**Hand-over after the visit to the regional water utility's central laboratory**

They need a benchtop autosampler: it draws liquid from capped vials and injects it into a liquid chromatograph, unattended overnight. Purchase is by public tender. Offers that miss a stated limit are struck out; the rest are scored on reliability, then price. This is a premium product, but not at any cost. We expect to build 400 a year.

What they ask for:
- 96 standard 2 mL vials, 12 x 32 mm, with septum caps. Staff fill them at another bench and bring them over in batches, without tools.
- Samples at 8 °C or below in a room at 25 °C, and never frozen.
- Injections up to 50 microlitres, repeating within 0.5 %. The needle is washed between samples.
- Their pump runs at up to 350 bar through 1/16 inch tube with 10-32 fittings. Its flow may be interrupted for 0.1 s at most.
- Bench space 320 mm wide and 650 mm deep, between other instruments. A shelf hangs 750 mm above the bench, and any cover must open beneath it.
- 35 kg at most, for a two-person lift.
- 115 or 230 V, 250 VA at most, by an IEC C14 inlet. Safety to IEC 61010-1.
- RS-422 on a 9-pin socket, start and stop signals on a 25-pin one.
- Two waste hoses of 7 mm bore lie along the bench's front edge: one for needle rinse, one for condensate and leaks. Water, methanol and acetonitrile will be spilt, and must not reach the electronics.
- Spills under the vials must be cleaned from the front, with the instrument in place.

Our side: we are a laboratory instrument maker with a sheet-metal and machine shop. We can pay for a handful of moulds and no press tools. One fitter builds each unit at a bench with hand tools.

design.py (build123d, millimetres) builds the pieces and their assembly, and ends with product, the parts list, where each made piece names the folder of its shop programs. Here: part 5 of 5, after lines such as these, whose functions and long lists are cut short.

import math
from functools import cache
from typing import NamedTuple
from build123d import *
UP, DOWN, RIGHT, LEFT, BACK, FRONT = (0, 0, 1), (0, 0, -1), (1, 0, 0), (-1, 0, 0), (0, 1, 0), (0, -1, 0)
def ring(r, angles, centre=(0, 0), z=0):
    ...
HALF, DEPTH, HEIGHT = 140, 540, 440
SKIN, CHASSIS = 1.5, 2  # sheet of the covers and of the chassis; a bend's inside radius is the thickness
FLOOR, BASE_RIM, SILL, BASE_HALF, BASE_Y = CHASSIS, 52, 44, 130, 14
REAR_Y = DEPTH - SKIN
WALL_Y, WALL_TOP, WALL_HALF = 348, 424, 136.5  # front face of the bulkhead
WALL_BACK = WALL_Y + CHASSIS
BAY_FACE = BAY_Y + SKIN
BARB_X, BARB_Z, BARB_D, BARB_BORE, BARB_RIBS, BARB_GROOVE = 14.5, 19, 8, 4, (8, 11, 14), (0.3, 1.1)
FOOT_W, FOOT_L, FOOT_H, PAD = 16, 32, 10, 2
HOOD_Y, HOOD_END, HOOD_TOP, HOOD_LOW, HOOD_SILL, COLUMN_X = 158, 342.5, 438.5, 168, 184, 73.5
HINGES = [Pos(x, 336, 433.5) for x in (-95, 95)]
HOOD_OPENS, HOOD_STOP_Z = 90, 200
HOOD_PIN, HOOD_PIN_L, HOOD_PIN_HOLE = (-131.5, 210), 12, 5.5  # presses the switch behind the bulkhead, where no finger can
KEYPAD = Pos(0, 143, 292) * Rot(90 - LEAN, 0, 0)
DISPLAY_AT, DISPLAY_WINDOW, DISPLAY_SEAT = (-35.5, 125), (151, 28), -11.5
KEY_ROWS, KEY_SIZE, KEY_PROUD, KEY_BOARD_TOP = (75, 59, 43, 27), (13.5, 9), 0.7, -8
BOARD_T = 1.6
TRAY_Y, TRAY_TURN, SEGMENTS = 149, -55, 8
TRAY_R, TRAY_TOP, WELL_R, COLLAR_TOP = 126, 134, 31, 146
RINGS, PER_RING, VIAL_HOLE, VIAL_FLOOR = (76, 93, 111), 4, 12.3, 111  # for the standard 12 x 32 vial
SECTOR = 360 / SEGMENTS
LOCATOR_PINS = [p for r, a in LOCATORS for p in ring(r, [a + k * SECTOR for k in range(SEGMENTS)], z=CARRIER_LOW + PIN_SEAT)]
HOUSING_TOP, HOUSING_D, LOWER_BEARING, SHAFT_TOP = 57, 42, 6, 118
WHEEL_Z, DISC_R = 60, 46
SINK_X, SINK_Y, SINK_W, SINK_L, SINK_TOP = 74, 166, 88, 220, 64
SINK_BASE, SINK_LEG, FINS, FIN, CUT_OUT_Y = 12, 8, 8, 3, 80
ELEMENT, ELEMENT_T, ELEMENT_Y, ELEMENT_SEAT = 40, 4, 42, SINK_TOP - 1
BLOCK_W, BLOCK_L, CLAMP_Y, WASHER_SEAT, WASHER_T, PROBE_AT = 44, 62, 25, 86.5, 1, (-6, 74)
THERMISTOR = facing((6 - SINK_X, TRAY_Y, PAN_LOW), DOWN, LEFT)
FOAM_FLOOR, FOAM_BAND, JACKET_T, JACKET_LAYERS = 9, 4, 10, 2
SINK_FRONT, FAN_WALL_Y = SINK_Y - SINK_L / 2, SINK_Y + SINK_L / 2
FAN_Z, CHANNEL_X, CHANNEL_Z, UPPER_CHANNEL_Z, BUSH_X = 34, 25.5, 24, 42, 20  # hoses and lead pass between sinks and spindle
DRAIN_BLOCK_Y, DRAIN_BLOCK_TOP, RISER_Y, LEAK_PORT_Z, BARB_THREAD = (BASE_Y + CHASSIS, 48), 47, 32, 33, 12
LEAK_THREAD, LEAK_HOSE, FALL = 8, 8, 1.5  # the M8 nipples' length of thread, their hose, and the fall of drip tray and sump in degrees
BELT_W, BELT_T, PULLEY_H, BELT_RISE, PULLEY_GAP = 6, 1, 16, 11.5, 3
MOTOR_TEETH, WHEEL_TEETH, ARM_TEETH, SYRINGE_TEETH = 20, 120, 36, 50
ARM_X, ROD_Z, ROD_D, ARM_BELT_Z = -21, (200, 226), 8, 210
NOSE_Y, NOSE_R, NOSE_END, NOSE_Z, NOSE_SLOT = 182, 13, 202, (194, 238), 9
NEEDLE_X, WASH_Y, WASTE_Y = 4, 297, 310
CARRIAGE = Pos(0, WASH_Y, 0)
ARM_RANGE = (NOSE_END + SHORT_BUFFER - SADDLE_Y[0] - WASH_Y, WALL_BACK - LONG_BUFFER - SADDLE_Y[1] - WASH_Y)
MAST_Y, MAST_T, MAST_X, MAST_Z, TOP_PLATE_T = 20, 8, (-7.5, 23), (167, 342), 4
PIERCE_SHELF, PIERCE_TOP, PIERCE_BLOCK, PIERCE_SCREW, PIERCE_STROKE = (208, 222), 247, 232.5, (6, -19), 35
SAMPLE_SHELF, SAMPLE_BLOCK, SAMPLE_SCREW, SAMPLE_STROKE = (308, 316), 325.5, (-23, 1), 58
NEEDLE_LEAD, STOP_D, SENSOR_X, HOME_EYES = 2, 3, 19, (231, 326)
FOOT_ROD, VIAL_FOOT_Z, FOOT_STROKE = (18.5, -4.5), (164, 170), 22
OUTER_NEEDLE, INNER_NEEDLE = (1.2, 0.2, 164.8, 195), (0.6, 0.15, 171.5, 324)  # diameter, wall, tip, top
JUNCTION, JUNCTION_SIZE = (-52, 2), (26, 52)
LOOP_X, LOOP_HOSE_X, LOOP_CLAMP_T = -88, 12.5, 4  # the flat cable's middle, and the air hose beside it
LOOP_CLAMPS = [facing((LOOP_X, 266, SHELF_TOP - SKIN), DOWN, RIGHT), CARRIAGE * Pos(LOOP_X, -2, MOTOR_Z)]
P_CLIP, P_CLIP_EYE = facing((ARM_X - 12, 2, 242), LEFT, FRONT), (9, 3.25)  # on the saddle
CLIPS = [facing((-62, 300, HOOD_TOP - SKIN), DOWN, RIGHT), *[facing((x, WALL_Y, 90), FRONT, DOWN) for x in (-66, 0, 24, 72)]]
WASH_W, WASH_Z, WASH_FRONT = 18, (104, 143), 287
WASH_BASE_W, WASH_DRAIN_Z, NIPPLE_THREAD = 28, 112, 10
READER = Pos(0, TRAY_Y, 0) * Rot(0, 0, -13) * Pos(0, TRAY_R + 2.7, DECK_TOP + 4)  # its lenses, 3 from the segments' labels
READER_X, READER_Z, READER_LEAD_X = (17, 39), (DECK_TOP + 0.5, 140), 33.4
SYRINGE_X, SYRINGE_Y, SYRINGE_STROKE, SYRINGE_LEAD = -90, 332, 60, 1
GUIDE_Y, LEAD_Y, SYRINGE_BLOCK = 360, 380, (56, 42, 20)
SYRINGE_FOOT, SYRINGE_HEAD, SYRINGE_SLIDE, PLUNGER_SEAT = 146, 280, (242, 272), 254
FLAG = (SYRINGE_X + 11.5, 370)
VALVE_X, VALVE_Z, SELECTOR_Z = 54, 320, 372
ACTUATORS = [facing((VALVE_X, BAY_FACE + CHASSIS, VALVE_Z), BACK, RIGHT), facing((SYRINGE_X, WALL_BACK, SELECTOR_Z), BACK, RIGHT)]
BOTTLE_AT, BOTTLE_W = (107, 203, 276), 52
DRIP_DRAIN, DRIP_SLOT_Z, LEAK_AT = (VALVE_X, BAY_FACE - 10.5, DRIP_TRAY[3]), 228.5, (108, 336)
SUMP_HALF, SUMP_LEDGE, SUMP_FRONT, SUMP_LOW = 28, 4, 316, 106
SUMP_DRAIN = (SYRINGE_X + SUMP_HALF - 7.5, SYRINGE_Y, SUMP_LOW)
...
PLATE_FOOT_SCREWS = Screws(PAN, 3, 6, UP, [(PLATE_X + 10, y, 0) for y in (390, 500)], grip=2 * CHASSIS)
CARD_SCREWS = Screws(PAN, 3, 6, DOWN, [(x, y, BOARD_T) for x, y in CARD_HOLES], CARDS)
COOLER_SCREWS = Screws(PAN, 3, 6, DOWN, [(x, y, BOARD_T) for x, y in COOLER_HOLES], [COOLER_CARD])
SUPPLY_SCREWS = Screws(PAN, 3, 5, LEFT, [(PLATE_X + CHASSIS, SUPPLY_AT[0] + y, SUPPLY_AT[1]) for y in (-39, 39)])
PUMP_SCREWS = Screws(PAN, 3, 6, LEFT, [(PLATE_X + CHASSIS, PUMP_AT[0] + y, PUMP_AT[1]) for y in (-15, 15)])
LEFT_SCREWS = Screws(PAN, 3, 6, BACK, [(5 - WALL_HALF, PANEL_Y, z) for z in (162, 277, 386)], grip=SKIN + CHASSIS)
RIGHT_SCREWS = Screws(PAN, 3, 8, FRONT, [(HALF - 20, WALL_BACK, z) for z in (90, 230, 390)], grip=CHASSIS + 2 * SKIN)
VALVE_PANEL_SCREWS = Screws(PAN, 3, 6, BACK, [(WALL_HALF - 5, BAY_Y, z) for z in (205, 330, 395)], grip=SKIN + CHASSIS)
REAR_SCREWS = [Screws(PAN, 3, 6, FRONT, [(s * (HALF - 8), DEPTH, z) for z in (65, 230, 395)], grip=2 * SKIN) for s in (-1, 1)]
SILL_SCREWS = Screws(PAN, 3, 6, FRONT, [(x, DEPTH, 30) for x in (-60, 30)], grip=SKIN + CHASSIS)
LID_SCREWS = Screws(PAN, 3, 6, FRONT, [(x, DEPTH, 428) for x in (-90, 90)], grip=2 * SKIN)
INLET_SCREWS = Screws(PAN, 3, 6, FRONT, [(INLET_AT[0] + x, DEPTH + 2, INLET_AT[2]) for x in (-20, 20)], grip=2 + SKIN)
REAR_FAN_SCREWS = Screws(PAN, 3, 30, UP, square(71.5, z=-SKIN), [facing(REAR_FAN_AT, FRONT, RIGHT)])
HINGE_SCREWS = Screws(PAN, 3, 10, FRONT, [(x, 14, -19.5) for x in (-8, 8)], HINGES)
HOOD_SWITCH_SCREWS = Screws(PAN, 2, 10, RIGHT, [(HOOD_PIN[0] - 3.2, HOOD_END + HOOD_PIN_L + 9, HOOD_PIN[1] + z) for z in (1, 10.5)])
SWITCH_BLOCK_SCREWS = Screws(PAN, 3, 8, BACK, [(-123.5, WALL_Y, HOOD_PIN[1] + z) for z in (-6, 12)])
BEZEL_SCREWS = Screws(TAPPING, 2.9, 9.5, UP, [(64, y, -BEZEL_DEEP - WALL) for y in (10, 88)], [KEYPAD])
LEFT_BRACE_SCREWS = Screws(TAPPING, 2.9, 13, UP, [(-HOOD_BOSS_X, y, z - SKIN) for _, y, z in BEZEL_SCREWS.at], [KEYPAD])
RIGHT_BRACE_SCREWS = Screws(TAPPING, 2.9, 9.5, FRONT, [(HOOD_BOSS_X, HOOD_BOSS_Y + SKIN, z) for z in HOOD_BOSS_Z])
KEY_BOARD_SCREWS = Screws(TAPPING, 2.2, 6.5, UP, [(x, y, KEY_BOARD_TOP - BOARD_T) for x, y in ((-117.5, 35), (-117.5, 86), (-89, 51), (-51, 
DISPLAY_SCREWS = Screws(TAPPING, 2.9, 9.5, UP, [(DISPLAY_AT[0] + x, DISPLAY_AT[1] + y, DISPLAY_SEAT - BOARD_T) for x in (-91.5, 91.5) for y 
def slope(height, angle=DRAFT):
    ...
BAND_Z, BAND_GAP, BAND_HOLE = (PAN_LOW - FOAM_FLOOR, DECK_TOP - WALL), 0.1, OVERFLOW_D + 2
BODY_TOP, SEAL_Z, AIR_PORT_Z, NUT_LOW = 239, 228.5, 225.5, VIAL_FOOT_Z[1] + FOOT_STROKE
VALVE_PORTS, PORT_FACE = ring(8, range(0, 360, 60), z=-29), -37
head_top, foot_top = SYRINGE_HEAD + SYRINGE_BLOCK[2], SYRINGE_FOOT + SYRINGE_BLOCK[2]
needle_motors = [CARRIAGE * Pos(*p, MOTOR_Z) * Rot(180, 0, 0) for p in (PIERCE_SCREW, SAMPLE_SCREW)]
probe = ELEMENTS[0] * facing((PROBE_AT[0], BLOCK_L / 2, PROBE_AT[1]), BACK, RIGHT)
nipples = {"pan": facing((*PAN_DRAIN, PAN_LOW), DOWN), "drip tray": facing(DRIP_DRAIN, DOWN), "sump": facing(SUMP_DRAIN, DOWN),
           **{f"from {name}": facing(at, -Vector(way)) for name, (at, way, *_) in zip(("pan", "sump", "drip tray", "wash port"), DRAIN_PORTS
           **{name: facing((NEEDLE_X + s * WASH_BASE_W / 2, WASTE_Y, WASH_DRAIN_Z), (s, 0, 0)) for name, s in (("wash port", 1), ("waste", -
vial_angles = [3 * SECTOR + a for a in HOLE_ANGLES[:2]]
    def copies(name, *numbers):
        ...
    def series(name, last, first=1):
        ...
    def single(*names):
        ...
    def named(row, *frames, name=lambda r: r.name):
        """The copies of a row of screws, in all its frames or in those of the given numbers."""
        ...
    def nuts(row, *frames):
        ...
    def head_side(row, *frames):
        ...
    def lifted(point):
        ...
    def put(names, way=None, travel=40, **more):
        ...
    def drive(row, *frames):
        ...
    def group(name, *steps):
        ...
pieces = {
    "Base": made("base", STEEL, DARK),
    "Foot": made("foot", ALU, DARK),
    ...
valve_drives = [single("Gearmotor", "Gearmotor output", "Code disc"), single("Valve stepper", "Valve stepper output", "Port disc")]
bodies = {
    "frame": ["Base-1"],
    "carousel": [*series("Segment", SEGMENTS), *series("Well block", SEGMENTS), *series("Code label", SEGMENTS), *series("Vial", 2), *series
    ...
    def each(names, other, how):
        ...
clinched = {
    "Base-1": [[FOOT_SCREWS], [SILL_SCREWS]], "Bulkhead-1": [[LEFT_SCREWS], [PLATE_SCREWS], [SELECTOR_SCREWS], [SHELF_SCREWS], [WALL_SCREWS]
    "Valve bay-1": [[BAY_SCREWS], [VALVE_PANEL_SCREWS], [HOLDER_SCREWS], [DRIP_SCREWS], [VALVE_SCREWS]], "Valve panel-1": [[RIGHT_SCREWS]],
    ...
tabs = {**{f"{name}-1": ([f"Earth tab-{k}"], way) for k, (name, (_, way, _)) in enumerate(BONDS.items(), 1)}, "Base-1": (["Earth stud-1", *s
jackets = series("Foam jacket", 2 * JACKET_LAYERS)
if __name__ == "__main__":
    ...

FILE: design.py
    joins = [
        *[[nut, sheet, "press"] for sheet, rows in clinched.items() for row in rows for nut in nuts(*row)],
        *[[tab, sheet, "weld"] for sheet, (names, _) in tabs.items() for tab in names],
        *each(series("Deck bumper", 4), "Base-1", "glue"), ["Hood stop-1", "Left panel-1", "glue"], ["Cable clip-1", "Hood shell-1", "glue"], *each(series("Cable clip", 5, 2), "Bulkhead-1", "glue"),
        *[[f"Foot pad-{k}", f"Foot-{k}", "glue"] for k in range(1, 5)],
        *each(series("Blanking plug", 3), "Valve panel-1", "snap"), *each([*series("Cable bush", 4), "Lead bush-1"], "Bulkhead-1", "snap"), *each(series("Lead bush", 5, 2), "Fan wall-1", "snap"), *each(series("Screw cap", 2), "Deck-1", "press"),
        *each(single("Left brace", "Right brace"), "Hood shell-1", "weld"), ["Window-1", "Hood front-1", "glue"], *each(single("Overlay", "Display pane"), "Bezel-1", "glue"), *each(["Hood pin-1", *series("Hinge stud", 4)], "Hood shell-1", "weld"),
        *each(series("Well block", SEGMENTS), "Carrier-1", "rests"), *each(series("Vial", 2), "Well block-4", "rests"), *each(series("Locating pin", len(LOCATOR_PINS)), "Carrier-1", "press"),
        *each(series("Tray bearing inner", 2), "Tray shaft-1", "press"), *each(series("Tray bearing outer", 2), "Bearing housing-1", "press"), ["Circlip-1", "Tray shaft-1", "snap"],
        ["Hub pin-1", "Tray shaft-1", "press"], ["Drive pin-1", "Hub-1", "press"], *[[f"Code label-{k}", f"Segment-{k}", "weld"] for k in range(1, SEGMENTS + 1)],
        *[[upper, lower, "glue"] for upper, lower in zip(jackets, series("Heat sink", 2) + jackets)],
        *each(single("Foam floor", "Foam band"), "Cold pan-1", "glue"), ["Wash vial-1", "Wash port-1", "rests"], ["Wash bottle-1", "Bottle holder-1", "rests"],
        *each(series("Arm rod", 2), "Arm root-1", "press"), ["Idler pin-1", "Arm nose-1", "press"], *each(["Short buffer-1", "Long buffer-1"], "Arm rod-2", "press"),
        *each(series("Guide bush", 4) + series("Mast dowel", 2), "Saddle-1", "press"), *each(series("Stop pin", 2), "Mast-1", "press"), *each(series("Standoff", 2), "Top plate-1", "press"),
        ["Sample needle-1", "Needle fitting-1", "crimp"],  # gripped by the union's ferrule, which can be undone
        ["Piercing needle-1", "Needle nut-1", "glue"], *each(series("Foot bush", 2), "Piercing slide-1", "press"), ["Foot clip-1", "Foot rod-1", "snap"],
        ["Syringe rod-1", "Syringe foot-1", "press"], ["Long buffer-2", "Syringe rod-1", "press"], *each(["Guide bush-5", "Guide bush-6", "Flag pin-1"], "Syringe slide-1", "press"),
        ["Screw bearing outer-1", "Syringe foot-1", "press"], *each(copies("Screw bearing outer", 2, 3), "Syringe head-1", "press"), *each(series("Screw bearing inner", 3), "Syringe screw-1", "press"),
        *each(series("Standoff", 18, 3), "Board plate-1", "press"),
        *each(series("Magnet", 3), "Syringe slide-1", "glue"), *each(series("Magnet", 3), "Plunger holder-1", "magnet"),
    ]

    def joint(name, kind, on, moves, at, axis, span=None, **more):
        return {"name": name, "type": kind, "on": on, "moves": moves, "at": lifted(at), "axis": list(axis), **({"range": list(span)} if span else {}), **more}

    on_carriage = lambda x, y, z: (x, WASH_Y + y, z)
    joints = [
        joint("carousel", "hinge", "frame", "carousel", (0, TRAY_Y, HOUSING_TOP - 4), UP),
        joint("carousel motor", "hinge", "frame", "carousel rotor", MOTORS[0].position, UP),
        joint("arm", "slide", "frame", "carriage", on_carriage(ARM_X, 4, ROD_Z[1]), BACK, ARM_RANGE),
        joint("arm motor", "hinge", "frame", "arm rotor", MOTORS[1].position, UP),
        joint("idler", "hinge", "frame", "idler", (ARM_X, NOSE_Y, ARM_BELT_Z), UP),
        joint("piercing needle", "slide", "carriage", "piercing slide", on_carriage(NEEDLE_X, MAST_Y - 4, PIERCE_BLOCK), UP, (-PIERCE_STROKE, 0)),
        joint("piercing motor", "hinge", "carriage", "piercing rotor", needle_motors[0].position, UP),
        joint("sample needle", "slide", "carriage", "sample slide", on_carriage(NEEDLE_X, MAST_Y - 4, SAMPLE_BLOCK), UP, (-SAMPLE_STROKE, 0)),
        joint("sample motor", "hinge", "carriage", "sample rotor", needle_motors[1].position, UP),
        joint("vial foot", "slide", "piercing slide", "vial foot", on_carriage(*FOOT_ROD, PIERCE_SHELF[0] + 7), UP, (0, FOOT_STROKE)),
        joint("syringe", "slide", "frame", "syringe slide", (SYRINGE_X, GUIDE_Y, sum(SYRINGE_SLIDE) / 2), UP, (-SYRINGE_STROKE, 0)),
        joint("syringe screw", "hinge", "frame", "syringe screw", (SYRINGE_X, LEAD_Y, head_top - 10), UP),
        joint("syringe motor", "hinge", "frame", "syringe rotor", MOTORS[2].position, UP),
        joint("syringe valve", "hinge", "frame", "selector rotor", ACTUATORS[1].position, BACK, (-90, 90)),  # waste, needle, wash solvent
        joint("injection valve", "hinge", "frame", "injection rotor", ACTUATORS[0].position, BACK, (0, 60)),
        joint("hood", "hinge", "frame", "hood", HINGES[0].position, LEFT, (0, HOOD_OPENS), holds_by=["Hinge base-1", "Hinge leaf-1"]),
    ]

    def stop(name, at, *between):
        return {"joint": name, "at": at, "between": list(between)}

    stops = [
        stop("arm", ARM_RANGE[0], "Saddle-1", "Short buffer-1"), stop("arm", ARM_RANGE[1], "Saddle-1", "Long buffer-1"),
        stop("piercing needle", -PIERCE_STROKE, "Piercing slide-1", "Stop pin-1"), stop("piercing needle", 0, "Piercing slide-1", "Stop pin-2"),
        stop("sample needle", -SAMPLE_STROKE, "Sample slide-1", "Stop pin-2"), stop("sample needle", 0, "Sample slide-1", "Top plate-1"),
        stop("vial foot", 0, "Foot clip-1", "Piercing slide-1"), stop("vial foot", FOOT_STROKE, "Vial foot-1", "Needle nut-1"),
        stop("syringe", -SYRINGE_STROKE, "Syringe slide-1", "Long buffer-2"), stop("syringe", 0, "Syringe slide-1", "Syringe head-1"),
        stop("hood", 0, "Hood front-1", "Valve panel-1"), stop("hood", 0, "Hood shell-1", "Hood stop-1"), stop("hood", HOOD_OPENS, "Hinge leaf-1", "Hinge base-1"),
    ]

    couples = [
        {"follows": "carousel motor", "drive": "carousel", "between": ["Motor pulley-1", "Tray pulley-1"], "belt": "Tray belt-1"},
        {"follows": "arm motor", "drive": "arm", "ratio": -360 / (2 * ARM_TEETH), "between": ["Arm pulley-1", "Belt clamp-1"], "belt": "Arm belt-1"},
        {"follows": "idler", "drive": "arm motor", "between": ["Idler-1", "Arm pulley-1"], "belt": "Arm belt-1"},
        {"follows": "piercing motor", "drive": "piercing needle", "ratio": -360 / NEEDLE_LEAD, "between": ["Piercing screw-1", "Lead nut-1"], "unit": True},
        {"follows": "sample motor", "drive": "sample needle", "ratio": -360 / NEEDLE_LEAD, "between": ["Sample screw-1", "Lead nut-2"], "unit": True},
        {"follows": "syringe screw", "drive": "syringe", "ratio": -360 / SYRINGE_LEAD, "between": ["Syringe screw-1", "Syringe nut-1"], "unit": True},
        {"follows": "syringe motor", "drive": "syringe screw", "between": ["Motor pulley-2", "Syringe pulley-1"], "belt": "Syringe belt-1"},
    ]

    drives = [
        {"joint": "carousel", "by": ["Stepper-1", "Stepper rotor-1"], "rated": 1.2, "peak": 2, "speed": 90},
        {"joint": "arm", "by": ["Stepper-2", "Stepper rotor-2"], "rated": 20, "peak": 30, "speed": 100},
        {"joint": "piercing needle", "by": ["Needle stepper-1", "Piercing screw-1"], "rated": 40, "peak": 60, "speed": 30},
        {"joint": "sample needle", "by": ["Needle stepper-2", "Sample screw-1"], "rated": 25, "peak": 60, "speed": 40},
        {"joint": "syringe", "by": ["Stepper-3", "Stepper rotor-3"], "rated": 60, "peak": 200, "speed": 4},
        {"joint": "syringe valve", "by": ["Valve stepper-1", "Valve stepper output-1"], "rated": 0.7, "peak": 1, "speed": 180},
        {"joint": "injection valve", "by": ["Gearmotor-1", "Gearmotor output-1"], "rated": 1.2, "peak": 2.4, "speed": 900},
    ]

    def fitted(sheet):
        """A sheet gets its weld tabs and clinch nuts."""
        return [put(sheet), *([put(*tabs[sheet], 10)] if sheet in tabs else []), *[put(nuts(*row), tuple(-head_side(*row)), 4) for row in clinched[sheet]]]

    def motor_group(k, pulley):
        return group(f"motor {k + 1}", *fitted(f"Motor bracket-{k + 1}"), put([f"Stepper-{k + 1}", f"Stepper rotor-{k + 1}"], DOWN), drive(MOTOR_SCREWS, k), put(pulley, UP, 25), drive(PULLEY_SCREWS, k))

    def actuator_steps(k):
        n, (*motor, disc) = k + 1, valve_drives[k]
        return [group(f"actuator {n}", put(f"Actuator plate-{n}"), put(motor, BACK, 30), drive(GEARMOTOR_SCREWS, k),
                      put(copies("Reflective sensor", 2 * k + 4, 2 * k + 5), FRONT, 30), drive(EYE_SCREWS, 2 * k + 3, 2 * k + 4), put(disc, FRONT, 20), drive(CODE_SCREWS, k),
                      put(f"Valve coupling-{n}", FRONT, 15), drive(MOTOR_HUB_SCREWS, k), put(series("Actuator spacer", 4 * n, 4 * k + 1), FRONT, 15), drive(SPACER_SCREWS, k)),
                put(f"@actuator {n}", path=[[0, 9.5, 0], [90, 0, 0]]) if k == 0 else put(f"@actuator {n}", BACK, 40), drive(ACTUATOR_SCREWS, k), drive(VALVE_HUB_SCREWS, k)]

    def bearing(kind, k):
        return [f"{kind} bearing inner-{k}", f"{kind} bearing outer-{k}"]

    OUT, IN = tuple(Plane(KEYPAD).z_dir), tuple(-Plane(KEYPAD).z_dir)
    order = [
        *fitted("Base-1"), put("Toothed washer-1", UP, 15), put("Earth lug-1", UP, 15), put("Conical washer-9", UP, 15), put("Nut M4-1", UP, 15),
        put(series("Foot", 4), DOWN, 10), drive(FOOT_SCREWS), put(series("Foot pad", 4), DOWN, 10), put(series("Deck bumper", 2), LEFT, 10), put(series("Deck bumper", 4, 3), RIGHT, 10),
        group("drains", put("Drain block-1"), put("Leak nipple-3", UP, 12), put(["Leak nipple-4", "Leak nipple-5", "Drain nipple-2"], BACK, 12)), put("@drains", UP, 45), put(series("Drain barb", 2), FRONT, 15),
        group("spindle", put("Bearing housing-1"), put(bearing("Tray", 1), DOWN, 15), put(bearing("Tray", 2), UP, 15), put("Tray shaft-1", UP, 65), put("Circlip-1", DOWN, 10)),
        put("@spindle", UP), drive(HOUSING_SCREWS), group("bulkhead", *fitted("Bulkhead-1")), put("@bulkhead", UP, 60), drive(WALL_SCREWS), put([*series("Cable bush", 4), "Lead bush-1", *series("Cable clip", 5, 2)], FRONT, 10),
        group("hood switch", put("Switch block-1"), put("Hood switch-1", LEFT, 10), drive(HOOD_SWITCH_SCREWS)), put("@hood switch", BACK, 20), drive(SWITCH_BLOCK_SCREWS),
        motor_group(0, "Motor pulley-1"), put("@motor 1", FRONT, 20), put(named(BRACKET_SCREWS, 0), path=[[0, 10, 0], [0, 0, 20]]),
        group("sinks", put("Fan wall-1"), put(series("Lead bush", 5, 2), FRONT, 10), put(series("Heat sink", 2), FRONT, 20), put(series("Cooler fan", 2), BACK, 20), drive(FAN_SCREWS),
              put("Exhaust duct-1", FRONT, 15), drive(DUCT_SCREWS), put(series("Thermal cutout", 2), UP, 20), drive(CUT_OUT_SCREWS)),
        put("@sinks", UP, 125), drive(SINK_SCREWS),
        put("Tray pulley-1", UP, 60), drive(WHEEL_SCREW), put("Tray belt-1", in_place="wound"), put("Home disc-1", UP, 45), drive(DISC_SCREWS),
        group("home sensor", *fitted("Sensor post-1"), put("Optical fork-1", LEFT, 15), drive(POST_FORK_SCREW)), put("@home sensor", FRONT, 20), drive(POST_SCREWS),
        put(series("Pillar", 2), UP, 60), drive(PILLAR_SCREWS), put(series("Peltier element", 4), UP), put(copies("Cold block", 1, 3), UP), put("Pan cutout-1", BACK, 10), drive(PROBE_SCREWS),
        put(copies("Cold block", 2, 4), UP), put(series("Conical washer", 8), UP, 10), drive(BLOCK_SCREWS), *[put(jackets[2 * k:2 * k + 2], UP, 45) for k in range(JACKET_LAYERS)],
        group("pan", put("Cold pan-1"), put(single("Pan nipple", "Thermistor"), DOWN, 15), drive(THERMISTOR_SCREW), put("Foam floor-1", DOWN), put("Foam band-1", DOWN)),
        put("@pan", UP, 70), drive(PAN_SCREWS), put("Hub pin-1", UP, 10),
        group("carrier", put("Carrier-1"), put(series("Locating pin", len(LOCATOR_PINS)), DOWN, 20)), put("@carrier", UP, 25),
        group("hub", put("Hub-1"), put("Drive pin-1", UP, 12)), put("@hub", UP, 20), drive(HUB_SCREW),
        group("wash port", put("Wash port-1"), put("Waste nipple-1", LEFT, 15), put("Drain nipple-1", RIGHT, 15), put("Wash vial-1", UP, 45)), put("@wash port", UP, 30), drive(WASH_SCREWS),
        group("reader", put("Reader housing-1"), put("Reflective sensor-8", tuple(EYES[7].z_axis.direction), 15), drive(READER_EYE_SCREW)), put("@reader", UP, 20), drive(READER_SCREWS),
        group("sump", put("Sump-1"), put("Leak nipple-2", DOWN, 15)), put("@sump", UP, 30), drive(SUMP_SCREWS),
        group("root", put("Arm root-1"), put(series("Arm rod", 2), FRONT, 25)), put("@root", BACK, 170), drive(ROOT_SCREWS),
        motor_group(1, "Arm pulley-1"), put("@motor 2", BACK, 20), drive(ROOT_BOLTS), put("Optical fork-2", FRONT, 15), drive(ARM_FORK_SCREW),
        group("syringe slide", put("Syringe slide-1"), put("Guide bush-5", DOWN, 15), put("Guide bush-6", UP, 15), put("Flag pin-1", UP, 10), put(series("Magnet", 3), DOWN, 10),
              put(["Syringe nut-1", "Syringe screw-1"], DOWN, 120), drive(LEAD_NUT_SCREWS)),
        group("syringe head", put("Syringe head-1"), put(bearing("Screw", 2), DOWN, 10), put(bearing("Screw", 3), UP, 10), put("Optical fork-3", DOWN, 10), drive(HEAD_FORK_SCREW)),
        group("syringe drive", put("Syringe foot-1"), put(bearing("Screw", 1), UP, 10), put("Syringe rod-1", UP, 25), put("Long buffer-2", UP, 140), put("@syringe slide", UP, 145),
              put("@syringe head", UP, 50), put("Spacer ring-1", UP, 25), put("Syringe pulley-1", UP, 25), drive(PULLEY_SCREWS, 3), put("Slot cover-1", UP, 170)),
        put("@syringe drive", BACK, 30), drive(SYRINGE_SCREWS[0]), drive(SYRINGE_SCREWS[1]),
        group("syringe valve", put(["Syringe valve-1", "Syringe valve rotor-1"]), put("Syringe washer-1", DOWN, 10), put(["Syringe barrel-1", "Plunger-1"], DOWN, 15)),
        put("@syringe valve", FRONT, 30), drive(SELECTOR_SCREWS), put("Plunger holder-1", DOWN, 15), drive(PLUNGER_SCREW), *actuator_steps(1),
        group("valve bay", *fitted("Valve bay-1"), put(["Injection valve-1", "Injection rotor-1"], FRONT, 20), drive(VALVE_SCREWS), *actuator_steps(0),
              put("Drip tray-1", FRONT, 15), drive(DRIP_SCREWS), put("Leak nipple-1", DOWN, 15), put("Bottle holder-1", FRONT, 15), drive(HOLDER_SCREWS)),
        put("@valve bay", UP, 100), drive(BAY_SCREWS),
        put("Deck-1", FRONT, 360), drive(DECK_SCREWS), put(series("Screw cap", 2), UP, 10),
        *[group(f"segment {k}", put(f"Well block-{k}"), put(f"Segment-{k}", UP, 25), drive(SEGMENT_SCREWS, k - 1), put(f"Code label-{k}", way, 5))
          for k, way in enumerate(ring(1, [TRAY_TURN + k * SECTOR for k in range(SEGMENTS)]), 1)],
        *[put(f"@segment {k}", UP) for k in range(1, SEGMENTS + 1)], put(series("Vial", 2), UP, 30),
        group("card frame", *fitted("Board plate-1"), put(series("Standoff", 14, 3), LEFT, 25), put(series("Standoff", 18, 15), RIGHT, 25), put("Cooler supply-1", LEFT, 15), drive(SUPPLY_SCREWS), put("Air pump-1", LEFT, 15), drive(PUMP_SCREWS),
              put(single("Power board", "Driver board", "Control board"), RIGHT, 15), drive(CARD_SCREWS), put("Cooler board-1", LEFT, 40), drive(COOLER_SCREWS)),
        put("@card frame", path=[[0, 16, 0], [0, 0, 430]]), drive(PLATE_SCREWS), drive(PLATE_FOOT_SCREWS), put("Transformer-1", UP, 50), drive(TRANSFORMER_SCREW),
        group("needle", put("Needle nut-1"), put("Piercing needle-1", DOWN, 35), put("Needle O-ring-1", UP, 30)),
        group("foot", put("Vial foot-1"), put("Foot spring-1", UP, 20)),
        group("saddle", put("Saddle-1"), put(copies("Guide bush", 1, 2), FRONT, 12), put(copies("Guide bush", 3, 4), BACK, 12), put(series("Mast dowel", 2), BACK, 10), put("Hose clip-1", LEFT, 10), drive(P_CLIP_SCREW)),
        group("needle motors", put("Top plate-1"), put(series("Standoff", 2), UP, 10), put(["Needle stepper-1", "Piercing screw-1"], UP, 175), put(["Needle stepper-2", "Sample screw-1"], UP, 105),
              drive(SMALL_MOTOR_SCREWS), put("Junction board-1", UP, 15), drive(JUNCTION_SCREWS)),
        group("carriage", put("Mast-1"), put("@saddle", FRONT, 15), drive(MAST_SCREWS), put(["Rail-1", *series("Rail block", 2)], FRONT, 15), drive(RAIL_SCREWS), put(series("Stop pin", 2), FRONT, 12), put(series("Reflective sensor", 2), FRONT, 15), drive(EYE_SCREWS, 0, 1),
              put(single("Piercing slide", "Sample slide"), FRONT, 15), drive(SLIDE_SCREWS[0]), drive(SLIDE_SCREWS[1]), put("Reflective sensor-3", FRONT, 15), drive(EYE_SCREWS, 2),
              put(series("Lead nut", 2), UP, 12), drive(NUT_SCREWS[0]), drive(NUT_SCREWS[1]), put("Foot bush-1", DOWN, 10), put("Foot bush-2", UP, 10),
              group("needle body", put("Needle body-1"), put("Needle septum-1", UP, 15), put("Needle gland-1", UP, 15), put("Air elbow-1", FRONT, 8)), put("@needle body", UP, 30),
              put("@needle", DOWN, 28), put("Foot rod-1", DOWN, 25), put("Foot clip-1", LEFT, 5), put("@foot", DOWN, 45), put("Thumb screw-1", FRONT, 10),
              put("@needle motors", UP, 175), drive(TOP_SCREWS),
              group("sample needle", put("Needle fitting-1"), put("Sample needle-1", DOWN, 18)), put("@sample needle", UP, 180)),
        put("Long buffer-1", FRONT, 165), put("@carriage", FRONT, 145), put("Short buffer-1", FRONT, 25),
        group("nose", put("Arm nose-1"), put("Idler-1", FRONT, 30), put("Idler pin-1", DOWN, 35)), put("@nose", FRONT, 20), drive(NOSE_SCREW),
        put("Arm belt-1", in_place="wound"), put("Belt clamp-1", LEFT, 15), drive(CLAMP_SCREWS),  # tensioned before the syringe's motor stands over the arm's
        motor_group(2, "Motor pulley-2"), put("@motor 3", BACK, 20), drive(BRACKET_SCREWS, 1), put("Syringe belt-1", in_place="wound"),
        put("Loop clamp-2", UP, 10), drive(PLATE_CLAMP_SCREWS), group("shelf", *fitted("Cable shelf-1"), put("Loop clamp-1", DOWN, 10), drive(SHELF_CLAMP_SCREWS)), put("@shelf", FRONT, 20), drive(SHELF_SCREWS),
        group("left panel", *fitted("Left panel-1"), put("Hood stop-1", FRONT, 10)), put("@left panel", LEFT, 25), drive(LEFT_SCREWS),
        group("right panel", *fitted("Right panel-1")), put("@right panel", RIGHT, 30), group("valve panel", *fitted("Valve panel-1")),
        put("@valve panel", RIGHT, 30), drive(RIGHT_SCREWS), drive(VALVE_PANEL_SCREWS), put(series("Blanking plug", 3), RIGHT, 12), put("Wash bottle-1", UP, 30),
        group("keypad", put("Bezel-1"), put("Display pane-1", OUT, 10), put("Overlay-1", OUT, 10), put("Keymat-1", IN, 20), put("Keypad board-1", IN, 15), drive(KEY_BOARD_SCREWS), put("Display-1", IN, 20), drive(DISPLAY_SCREWS)),
        group("hood front", put("Hood front-1"), put("Window-1", BACK, 80), put("@keypad", OUT, 30), drive(BEZEL_SCREWS)),
        group("hood", put("Hood shell-1"), put(single("Left brace", "Right brace"), DOWN, 15), put(series("Hinge stud", 4), DOWN, 12), put("Hood pin-1", BACK, 15), *[put([f"Hinge base-{k}", f"Hinge leaf-{k}"], DOWN, 15) for k in (1, 2)], put(series("Nut M3", 4), DOWN, 10),
              put("Cable clip-1", DOWN, 10), put("@hood front", FRONT, 80), drive(LEFT_BRACE_SCREWS), drive(RIGHT_BRACE_SCREWS)),
        put("@hood", path=[[0, -9, 0], [0, 0, 12], [0, -200, 0]]), drive(HINGE_SCREWS), group("lid", *fitted("Lid-1")), put("@lid", UP),
        group("rear panel", *fitted("Rear panel-1"), put("Mains inlet-1", BACK, 55), drive(INLET_SCREWS), put("Rear fan-1", FRONT, 15), drive(REAR_FAN_SCREWS), put(series("Nut M3", 8, 5), FRONT, 6)),

        put("@rear panel", BACK, 60), *map(drive, (*REAR_SCREWS, SILL_SCREWS, LID_SCREWS)),
    ]

    # Rails
    #   Mains, 115 or 230 V, 250 VA: inlet with switch and two fuses, to the transformer and the cooler supply. Earth goes to its own stud, and from the base to each panel round the rear bay.
    #   24 V, 3 A: transformer (18 V), bridge and fuse on the power board, to the driver board, where relay K1 switches it to all seven motors and the pump.
    #   Behind K1, relay K2 feeds all of these but the injection valve's motor. Its coil current runs through the hood's switch, and the control board reads its state.
    #   5 V, 1.5 A: step-down converter on the power board, to the control board, keypad and display. Driver and cooler boards make their own.
    #   24 V, 8.3 A: cooler supply, which takes either mains voltage without a switch, to the cooler board.
    # Loads and inputs
    #   Carousel and arm steppers (1.2 A) and syringe stepper (set to 0.3 A, so that it stalls at about 200 N): A4988 stages A1 to A3 of the driver board, a four-core cable each.
    #   Piercing and sample steppers (0.67 A): A4 and A5, by the flat cable and the junction board. The two needle homes and the vial sensor come back the same way.
    #   Syringe valve's stepper (0.8 A): A6, which takes the syringe's step line in turn; injection valve's motor (1.5 A): a DRV8871 bridge. Each shares a plug with its two position sensors.
    #   Air pump (0.13 A): Q3. Tray, arm and syringe homes and the segment reader: inputs of U3, a three-core lead each.
    #   Four thermoelectric elements (6 A), in series with a 70 C cut-out on each sink and a 55 C one on the pan's side: Q1 and reversing relay K1 of the cooler board, which also feeds the three fans and reads the pan's thermistor.
    #   There are no brakes and no emergency button. The stop key has a line of its own; it, the stop input and the watchdog clear a latch on the control board without the processor.
    #   The latch disables the stepper stages and drops the driver board's relay; so does a pulled cable or a lost 5 V.
    def laid(d, corners, body="frame"):
        """A run from corner to corner, with bends of 3.3 diameters."""
        p = [c.position if isinstance(c, Location) else Vector(c) for c in corners]
        ways = [(b - a).normalized() for a, b in zip(p, p[1:])]
        points = [(p[0], ways[0])]
        for corner, before, after in zip(p[1:], ways, ways[1:]):
            reach = slope(3.3 * d, before.get_angle(after) / 2)
            points += [(corner - before * reach, before), (corner + after * reach, after)]
        return [via(body, at, way) for at, way in points + [(p[-1], ways[-1])]]

    def via(body, at, way):
        return [body, [round(v, 2) for v in lifted(at)], [round(v, 3) for v in Vector(way).normalized()]]

    def wire(d, finish, *corners, body="frame", then=()):
        return {"d": d, "finish": finish, "through": laid(d, corners, body) + list(then)}

    def pair(cable, other, side=(1, 1, 1)):
        """A second core beside the first."""
        shift = 0.72 * cable["d"]
        return [cable, {**cable, "finish": other, "through": [[body, [round(v + s * shift, 2) for v, s in zip(at, side)], way] for body, at, way in cable["through"]]}]

    def plug_at(board, place, rise, high=7):
        """From a socket's mouth straight out, to the level at which its cable runs."""
        return [board * Pos(*place, z) for z in (BOARD_T + high, rise)]

    def through_plate(board, place, rise, z, x):
        return [*plug_at(board, place, rise), (PLATE_X + STANDOFF + rise, WIRE_SLOT_Y, z), (x, WIRE_SLOT_Y, z)]

    def from_driver(name, rise, z, x):
        return through_plate(CARDS[1], DRIVER_PLUGS[name], rise, z, x)

    def from_cooler(name, rise, shift=0):
        x, y = COOLER_PLUGS[name]
        return plug_at(COOLER_CARD, (x, y + shift), rise)

    def through_wall(hole, angle, start, behind, before, r=6):
        """From a place in the rear bay, through one of the bulkhead's bushes."""
        x, z, _ = ring(r, [angle], WIRE_HOLES[hole])[0]
        return [(*start, z)] * bool(start) + [(x, behind, z), (x, before, z)]

    def tip(name, reach=11):
        return nipples[name] * Pos(0, 0, reach)

    def rolled(d, finish, x, before, after):
        """The loop that rolls between the shelf's clamp and the carriage's: 120 of it is free, for a radius of 23 through the arm's whole stroke."""
        upper, lower = [[clamp * Pos(x, y, 0.4 * d) for y in ys] for clamp, ys in zip(LOOP_CLAMPS, ((-18, 30), (-30, 18 if d > 1 else 10)))]
        return wire(d, finish, *before, *upper, then=laid(d, [*lower, *after], "carriage"))

    def to_arch(y):
        """Hose and lead, tied together, come up through the saddle's clip and arch over to the piercing slide: 135 is free, of which the stroke needs 115."""
        x, eye_y, _ = (CARRIAGE * P_CLIP * Pos(P_CLIP_EYE[0], 0, P_CLIP_EYE[1])).position
        return [(x - 24, eye_y + y, 290), (x - 24, eye_y + y, 222), (x, eye_y + y, 222), (x, eye_y + y, 250), (x, eye_y + y - 5, 264)]

    GREY, JACKET, RED, BLUE, EARTH, PTFE, HOSE = "#8d8f92 plastic", "black rubber", "#b3261e plastic", "#2f6fb3 plastic", "#7da72c plastic", "#dfe6e6 plastic", "#e4e0d2 rubber"
    inlet_y, terminals, lead_z, side = INLET_AT[1] - 50, (PLATE_X - 14, SUPPLY_AT[0] - 73), SINK_TOP + 1.2, SINK_X + ELEMENT / 2
    junction = CARRIAGE * Pos(*JUNCTION, MAST_Z[1] + STANDOFF)
    under_keys = lambda name, rise: [KEYPAD * Pos(*KEYPAD_PLUGS[name], KEY_BOARD_TOP - BOARD_T - z) for z in (3, rise)]
    to_junction = lambda name, rise: plug_at(junction, JUNCTION_PLUGS[name], rise, 6)[::-1]
    port = lambda k, out: ACTUATORS[0] * Pos(*VALVE_PORTS[k][:2], PORT_FACE - out)
    outside, cut_out_y = side + 18, SINK_Y + CUT_OUT_Y  # the elements' leads run along the sinks, outside the foam
    element_lead = lambda s, y: [(s * side, TRAY_Y + y, lead_z), (s * outside, TRAY_Y + y, lead_z)]
    to_cut_out = lambda s, x: [(x, cut_out_y - 5, 66.5), (x, cut_out_y - 12, 66.5), (s * outside, cut_out_y - 12, lead_z), *element_lead(s, ELEMENT_Y + 15)[::-1]]
    fan_lead = lambda s: [(s * (SINK_X - 20), FAN_WALL_Y + 22, z) for z in (80, FAN_Z + 30)]
    in_clip = lambda k, y, x=0: CLIPS[k] * Pos(x, y, 3)
    valve_y = BAY_FACE + CHASSIS

    mains = [
        wire(5, JACKET, (-78, inlet_y, 100), (-78, 468, 100), (-90, 468, FLOOR + 58)),
        wire(6, JACKET, (-64, inlet_y, 125), (-64, 440, 125), (0, terminals[1], 125), (*terminals, 125)),
        wire(3, EARTH, (-62, inlet_y, 88), (-62, 472, 88), (-8, 472, 88), (-8, EARTH_AT[1], 88), (-8, EARTH_AT[1], EARTH_PAD + 2.5), (EARTH_AT[0] - 15, EARTH_AT[1], EARTH_PAD + 2.5)),
        *[wire(2, EARTH, Vector(at) + Vector(way) * 17, *[(*below, at[2])] * (way != DOWN), (*below, FLOOR + 17)) for at, way, below in BONDS.values()],
    ]
    supplies = [
        wire(5, JACKET, *plug_at(CARDS[0], POWER_PLUGS["transformer"], 42), (110, TRANSFORMER_AT[1], LOW_SLOT[1]), (TRANSFORMER_AT[0] + 57.5, TRANSFORMER_AT[1], LOW_SLOT[1])),
        wire(4, RED, *plug_at(CARDS[0], POWER_PLUGS["driver"], 26), *plug_at(CARDS[1], DRIVER_PLUGS["supply"], 26)[::-1]),
        wire(3, RED, *plug_at(CARDS[0], POWER_PLUGS["control"], 62), *plug_at(CARDS[2], CONTROL_PLUGS["supply"], 62)[::-1]),
        *pair(wire(1, GREY, *plug_at(CARDS[2], CONTROL_PLUGS["driver"], 22), *plug_at(CARDS[1], DRIVER_PLUGS["control"], 22)[::-1]), GREY),
        wire(4, RED, (*terminals, 150), (24, terminals[1], 150), *from_cooler("supply", 30)[::-1]),
        wire(2.5, GREY, *through_plate(CARDS[2], CONTROL_PLUGS["cooler"], 24, 295, 30), *from_cooler("control", 24)[::-1]),
    ]
    motors = [
        wire(4, JACKET, *from_driver("carousel", 28, 199, 40), *through_wall("cooler", 0, (40, WIRE_SLOT_Y), WIRE_SLOT_Y, 321, 5)[:2], (-31, 334, 100), (-38, 332, 72), (-38, 332, 44), (-21, 332, 44)),
        wire(4, JACKET, *from_driver("arm", 33, 205, 15), (15, 397, 165), (0, 397, 165)),
        wire(4, JACKET, *from_driver("syringe", 38, 268, 25), (5, 377, 268), (-14, 377, 268)),
        *pair(wire(1.3, RED, *from_driver("pump", 43, 328, 20), (20, 492, 325), (42, 492, 325), (42, PUMP_AT[0] + 28, PUMP_AT[1])), JACKET),
        wire(3, JACKET, *from_driver("syringe valve", 47, 334, 12), (-50, 436, SELECTOR_Z), (SYRINGE_X + 17.5, 436, SELECTOR_Z)),
        wire(3, JACKET, *plug_at(CARDS[1], DRIVER_PLUGS["injection valve"], 55), (118, 385, 300), *through_wall("valve", 0, (), 372, 326, 0), (VALVE_X + 17, 326, VALVE_Z)),
    ]
    sensors = [
        wire(1.5, GREY, *from_driver("tray home", 20, 210, 8), *through_wall("cooler", -45, (8, 360), 360, 342), (-46, 322, 76), (-34, 300, 48), (-BUSH_X, 290, UPPER_CHANNEL_Z), (-BUSH_X, 262, UPPER_CHANNEL_Z),
             (-CHANNEL_X, 235, 50), (-CHANNEL_X, 122, 50), (0, 104, 50), (0, 104, WHEEL_Z + PULLEY_H - 5.5)),
        wire(1.4, GREY, *from_driver("reader", 23, 213, 4), *through_wall("cooler", 90, (4, WIRE_SLOT_Y), WIRE_SLOT_Y, 340), in_clip(2, -12, -3.5), in_clip(3, 5, -3.5), *[(READER_LEAD_X, WALL_Y - 1.7, z) for z in (98, READER.position.Z)],
             (READER_LEAD_X, READER.position.Y + 5.1, READER.position.Z)),
        wire(1.5, GREY, *from_driver("arm home", 51, 262, 8), (0, 360, 253), (LEAD_AT[0], 360, 253), (LEAD_AT[0], 360, LEAD_AT[1]), (LEAD_AT[0], 345, LEAD_AT[1]), (ARM_X - 19, 345, LEAD_AT[1])),
        wire(1.5, GREY, *from_driver("syringe home", 58, 277.5, 12), (0, 404, 277.5), (-72, 404, 277.5), (-72, FLAG[1] + 6, 277.5)),
        wire(1.5, GREY, *from_driver("hood", 66, 230, 8), (0, 404, 230), (-115, 404, 230), (HOOD_PIN[0], 392, 216), (HOOD_PIN[0], HOOD_END + HOOD_PIN_L + 11.7, 216)),
        *[wire(1.5, GREY, *from_driver("syringe valve", 50 + s, 342 + 2 * s, 0), (-40, WALL_BACK + 25, SELECTOR_Z + 13 * s), (SYRINGE_X + 3.5, WALL_BACK + 25, SELECTOR_Z + 13 * s)) for s in (-1, 1)],
        *[wire(1.5, GREY, *plug_at(CARDS[1], DRIVER_PLUGS["injection valve"], 60 + s), (125, 385, 300 + 5 * s), *through_wall("valve", 90 * s, (), 372, 310), (100, valve_y + 25, VALVE_Z + 13 * s), (VALVE_X + 3.5, valve_y + 25, VALVE_Z + 13 * s)) for s in (-1, 1)],
    ]
    cooler = [
        wire(2, RED, *from_cooler("elements", 36, -2.5), *through_wall("cooler", -135, (10, 412), 384, 335), (-50, 300, 84), (-50, 272, 66.5), (-50, cut_out_y, 66.5), (15 - SINK_X, cut_out_y, 66.5)),
        *[wire(2, RED, *to_cut_out(s, s * SINK_X + 10)) for s in (-1, 1)],
        *[wire(2, RED, *[probe * Pos(x, 0, z) for z in (4.5, 12 + x - 9)], (-outside, TRAY_Y + x - 8, PROBE_AT[1]), *element_lead(-1, y)[::-1]) for x, y in ((9, 15 - ELEMENT_Y), (12, ELEMENT_Y - 15))],
        wire(2, RED, *element_lead(1, ELEMENT_Y - 15), *element_lead(1, 15 - ELEMENT_Y)[::-1]),
        wire(2, RED, *element_lead(-1, -ELEMENT_Y - 15), (-outside, 60, lead_z), (outside, 60, lead_z), *element_lead(1, -ELEMENT_Y - 15)[::-1]),
        # the leads to the right side run in clips along the bulkhead, behind the belt's motor
        wire(2, JACKET, *from_cooler("elements", 39, 2.5), *through_wall("cooler", 45, (6, 412), 388, 336), in_clip(2, -12, -1), in_clip(4, 20, -1), (SINK_X + 10, 272, 66.5), (SINK_X + 10, cut_out_y + 5, 66.5)),
        wire(1.5, GREY, *from_cooler("thermistor", 42), *through_wall("cooler", -90, (12, 440), 392, 340), in_clip(1, 12), in_clip(1, -34), *[(-100, y, BAND_Z[0]) for y in (270, TRAY_Y)],
             THERMISTOR * Pos(20, 0, FOAM_FLOOR), THERMISTOR * Pos(15, 0, 2), THERMISTOR * Pos(12, 0, 2)),
        *pair(wire(1.2, RED, *from_cooler("left fan", 28), *through_wall("cooler", 180, (24, 446), 396, 325), (-58, 312, 80), *fan_lead(-1)), JACKET),
        *pair(wire(1.2, RED, *from_cooler("right fan", 32), *through_wall("cooler", 135, (20, 456), 400, 332), in_clip(2, -12, 2.5), in_clip(4, 12, 2.5), (70, 302, 80), *fan_lead(1)), JACKET),
        *pair(wire(1.2, RED, *from_cooler("rear fan", 46), (-8, 496, 200), (-8, REAR_Y - 20, 200), (REAR_FAN_AT[0] + 40, REAR_Y - 20, 200)), JACKET),
    ]
    to_hood = [
        *pair(wire(1, GREY, *through_plate(CARDS[2], CONTROL_PLUGS["keypad"], 20, 360, 30), *through_wall("keypad", 90, (), 380, 342, 3),
             then=laid(1, [(-55, 326, 431), (-62, 326, 431), in_clip(0, -12), in_clip(0, 12), (-116, 222, 431), (-116, 188, 335), *under_keys("control", 14)[::-1]], "hood")), GREY),
        *pair(wire(1, GREY, *under_keys("display", 11), *[KEYPAD * Pos(KEYPAD_PLUGS["display"][0], 112, z) for z in (KEY_BOARD_TOP - BOARD_T - 11, DISPLAY_SEAT - BOARD_T - 2)], body="hood"), GREY),
    ]
    to_carriage = [
        *pair(rolled(1, GREY, 0, [*from_driver("carriage", 18, 352, 10), *through_wall("carriage", -90, (), 366, 312, 0.7)], [on_carriage(-70, 8, 354), on_carriage(-68, 2, 366), *to_junction("driver", 16)]), GREY, (1, 1, 0)),
        *pair(wire(1.4, RED, on_carriage(PIERCE_SCREW[0] - 14.6, -22, 372), *to_junction("piercing motor", 22), body="carriage"), BLUE),
        *pair(wire(1.4, RED, on_carriage(SAMPLE_SCREW[0] - 14, -8, 368), *to_junction("sample motor", 18), body="carriage"), BLUE),
        *[wire(1.2, GREY, on_carriage(SENSOR_X, MAST_Y, z + 7), on_carriage(SENSOR_X, 31, z + 7), on_carriage(x, 31, z + 20), on_carriage(x, 31, 350 + rise), on_carriage(-43, 31, 350 + rise), *to_junction(name, rise), body="carriage")
          for z, x, rise, name in zip(HOME_EYES, (8, 14), (14, 17), ("piercing home", "sample home"))],
        wire(1.2, GREY, *to_junction("vial", 26)[::-1], on_carriage(-52, -29, 376), on_carriage(-52, -29, 335), *to_arch(1.5), body="carriage",
             then=laid(1.2, [on_carriage(*p) for p in ((NEEDLE_X + 2, -10, 290), (NEEDLE_X + 2, -10, 248), (22, -10, 248), (22, 1.5, 248), (22, 1.5, 240))], "piercing slide")),
    ]
    coil = [via("frame", (VALVE_X + x, 191 - k, VALVE_Z - y), (-y, 0, -x)) for k, (x, y, _) in enumerate(ring(17, range(210, 931, 90)))]
    buffer = [via("frame", (x - 20, y + 245, 416 + k), (y, -x, 0)) for k, (x, y, _) in enumerate(ring(22, range(-90, -901, -90)))]
    air = rolled(3, HOSE, LOOP_HOSE_X, [(42, PUMP_AT[0] - 34, PUMP_AT[1] + 6), (42, 390, PUMP_AT[1] + 6), *through_wall("carriage", -90, (), 390, 308, 4)], [on_carriage(LOOP_X + LOOP_HOSE_X, 16, 320), *to_arch(-0.6)])
    air["through"] += laid(3, [on_carriage(NEEDLE_X, y, z) for y, z in ((-11, 290), (-8.7, 245), (-8.7, AIR_PORT_Z + 7.5))], "piercing slide")
    tubes = [
        # sample line from the needle, which rises from its port so that a leak drips into the tray; loop, of 0.75 bore; and buffer tube to the syringe valve
        wire(1.6, PTFE, port(3, 0), port(3, 21), (26, 176, 330), (26, 176, 285),
             then=laid(1.6, [on_carriage(14, -12, 318), on_carriage(14, -12, 336), on_carriage(NEEDLE_X, 0, 336), on_carriage(NEEDLE_X, 0, INNER_NEEDLE[3])], "sample slide")),
        {"d": 1.6, "finish": "stainless steel", "through": [via("frame", port(2, 0).position, FRONT), *coil, via("frame", port(5, 0).position, BACK)]},
        wire(1.6, PTFE, port(4, 0), port(4, 20), (50, 184, 345), (50, 223, 416), (10, 223, 416),
             then=buffer + laid(1.6, [(-50, 280, 420), (SYRINGE_X, 312, 403), (SYRINGE_X, SYRINGE_Y, 403), (SYRINGE_X, SYRINGE_Y, SELECTOR_Z + 24)])),
        # wash solvent and syringe waste
        wire(3, BLUE, (SYRINGE_X + 21, SYRINGE_Y, SELECTOR_Z), (-58, SYRINGE_Y, SELECTOR_Z), (-58, 318, 412), (40, 270, 412), (*BOTTLE_AT[:2], 426), (*BOTTLE_AT[:2], BOTTLE_AT[2] + 6)),
        wire(3, PTFE, (SYRINGE_X - 21, SYRINGE_Y, SELECTOR_Z), (-124, SYRINGE_Y, SELECTOR_Z), (-124, SYRINGE_Y, 200), (-124, 346.2, 160), (-124, 346.2, SUMP_LOW - 6),
             (-95, WASTE_Y, SUMP_LOW - 6), (-56, WASTE_Y, SUMP_LOW - 6), (-38, WASTE_Y, WASH_DRAIN_Z), tip("waste")),
        wire(6, HOSE, tip("wash port"), (53, WASTE_Y, WASH_DRAIN_Z), (44, WASTE_Y, CHANNEL_Z + 2), (BUSH_X, 287, CHANNEL_Z), (BUSH_X, 225, CHANNEL_Z), (CHANNEL_X, 190, 23), (CHANNEL_X, 110, 21),
             (BARB_X, 75, BARB_Z), tip("from wash port")),
        wire(LEAK_HOSE, HOSE, tip("drip tray"), tip("drip tray", 23), (VALVE_X, 250, 212), (*LEAK_AT, 190), (*LEAK_AT, 62), (50, 330, 48), (BUSH_X, 290, UPPER_CHANNEL_Z), (BUSH_X, 245, UPPER_CHANNEL_Z),
             (-CHANNEL_X, 195, 40), (-CHANNEL_X, 110, 36), (-BARB_X, 75, LEAK_PORT_Z), tip("from drip tray")),
        wire(LEAK_HOSE, HOSE, tip("sump"), (*SUMP_DRAIN[:2], 34), (-42, 319, 26), (-BUSH_X, 290, CHANNEL_Z), (-BUSH_X, 225, CHANNEL_Z), (-CHANNEL_X, 190, 23), (-CHANNEL_X, 110, 21),
             (-BARB_X, 75, BARB_Z), tip("from sump")),
        wire(LEAK_HOSE, HOSE, tip("pan"), tip("pan", 17), tip("from pan", 17), tip("from pan")),
        # air for the vial's headspace
        air,
    ]
    cables = mains + supplies + motors + sensors + cooler + to_hood + to_carriage + tubes


    reach = TRAY_Y + math.sqrt(RINGS[2] ** 2 - NEEDLE_X ** 2) - WASH_Y
    to_vial = math.degrees(math.acos(NEEDLE_X / RINGS[2])) - TRAY_TURN - vial_angles[1]
    to_cap = VIAL_FLOOR + 32 - VIAL_FOOT_Z[0]
    show = [
        {"move": {"hood": 70}, "seconds": 0.8},  # open only to give a view of the needle; in use the hood's switch would stop it
        {"move": {"carousel": to_vial - 360, "arm": reach}, "seconds": 1.6},
        {"move": {"piercing needle": to_cap, "sample needle": to_cap}, "seconds": 0.5},
        {"move": {"piercing needle": to_cap - 12, "sample needle": to_cap - 12}, "seconds": 0.4},
        {"move": {"sample needle": 2 - SAMPLE_STROKE, "injection valve": 60}, "seconds": 0.5},
        {"move": {"syringe": -45}, "seconds": 1},
        {"move": {"injection valve": 0, "piercing needle": to_cap, "sample needle": to_cap}, "seconds": 0.5},
        {"move": {"piercing needle": 0, "sample needle": 0, "syringe valve": -90}, "seconds": 0.5},
        {"move": {"arm": 0, "syringe": 0}, "seconds": 0.9},
        {"move": {"hood": 0, "syringe valve": 0}, "seconds": 0.7},
    ]

    product = {
        "name": "HPLC vial autosampler with tray cooling",
        "yearly": 400,
        "pieces": pieces, "bodies": bodies, "joins": joins, "joints": joints, "stops": stops, "couples": couples, "drives": drives,
        "springs": [{"copy": "Foot spring-1", "from": ["vial foot", lifted(on_carriage(NEEDLE_X, 0, VIAL_FOOT_Z[1]))], "to": ["piercing slide", lifted(on_carriage(NEEDLE_X, 0, PIERCE_SHELF[0]))]}],
        "followers": [{"joint": "vial foot", "between": ["Vial foot-1", "Wash vial-1", "Wash port-1", *series("Vial", 2)], "toward": -1}],
        "tools": [{"on": "Sample needle-1", "at": lifted(on_carriage(NEEDLE_X, 0, INNER_NEEDLE[2])), "payload_kg": 0.05}, {"on": "Carrier-1", "at": lifted((0, TRAY_Y, TRAY_TOP)), "payload_kg": 0.8}],
        "cables": cables, "order": order, "show": show,
        "spec": {"size": [2 * HALF, DEPTH, HEIGHT + FOOT_H], "grams": 30000, "volts": 230, "watts": 250, "hot": dict.fromkeys(series("Peltier element", 4), 50),
                 "flows": [{"of": "water", "bar": 0, "in": lifted((NEEDLE_X, WASTE_Y, WASH_Z[1] - 8)), "out": lifted(tip("wash port", 10).position), "bore": 2},
                           *[{"of": "water", "bar": 0, "in": lifted(tip(name, 10).position), "out": lifted((-BARB_X, BASE_Y - 18, BARB_Z)), "bore": 3.5} for name in ("from pan", "from sump", "from drip tray")]]},
    }
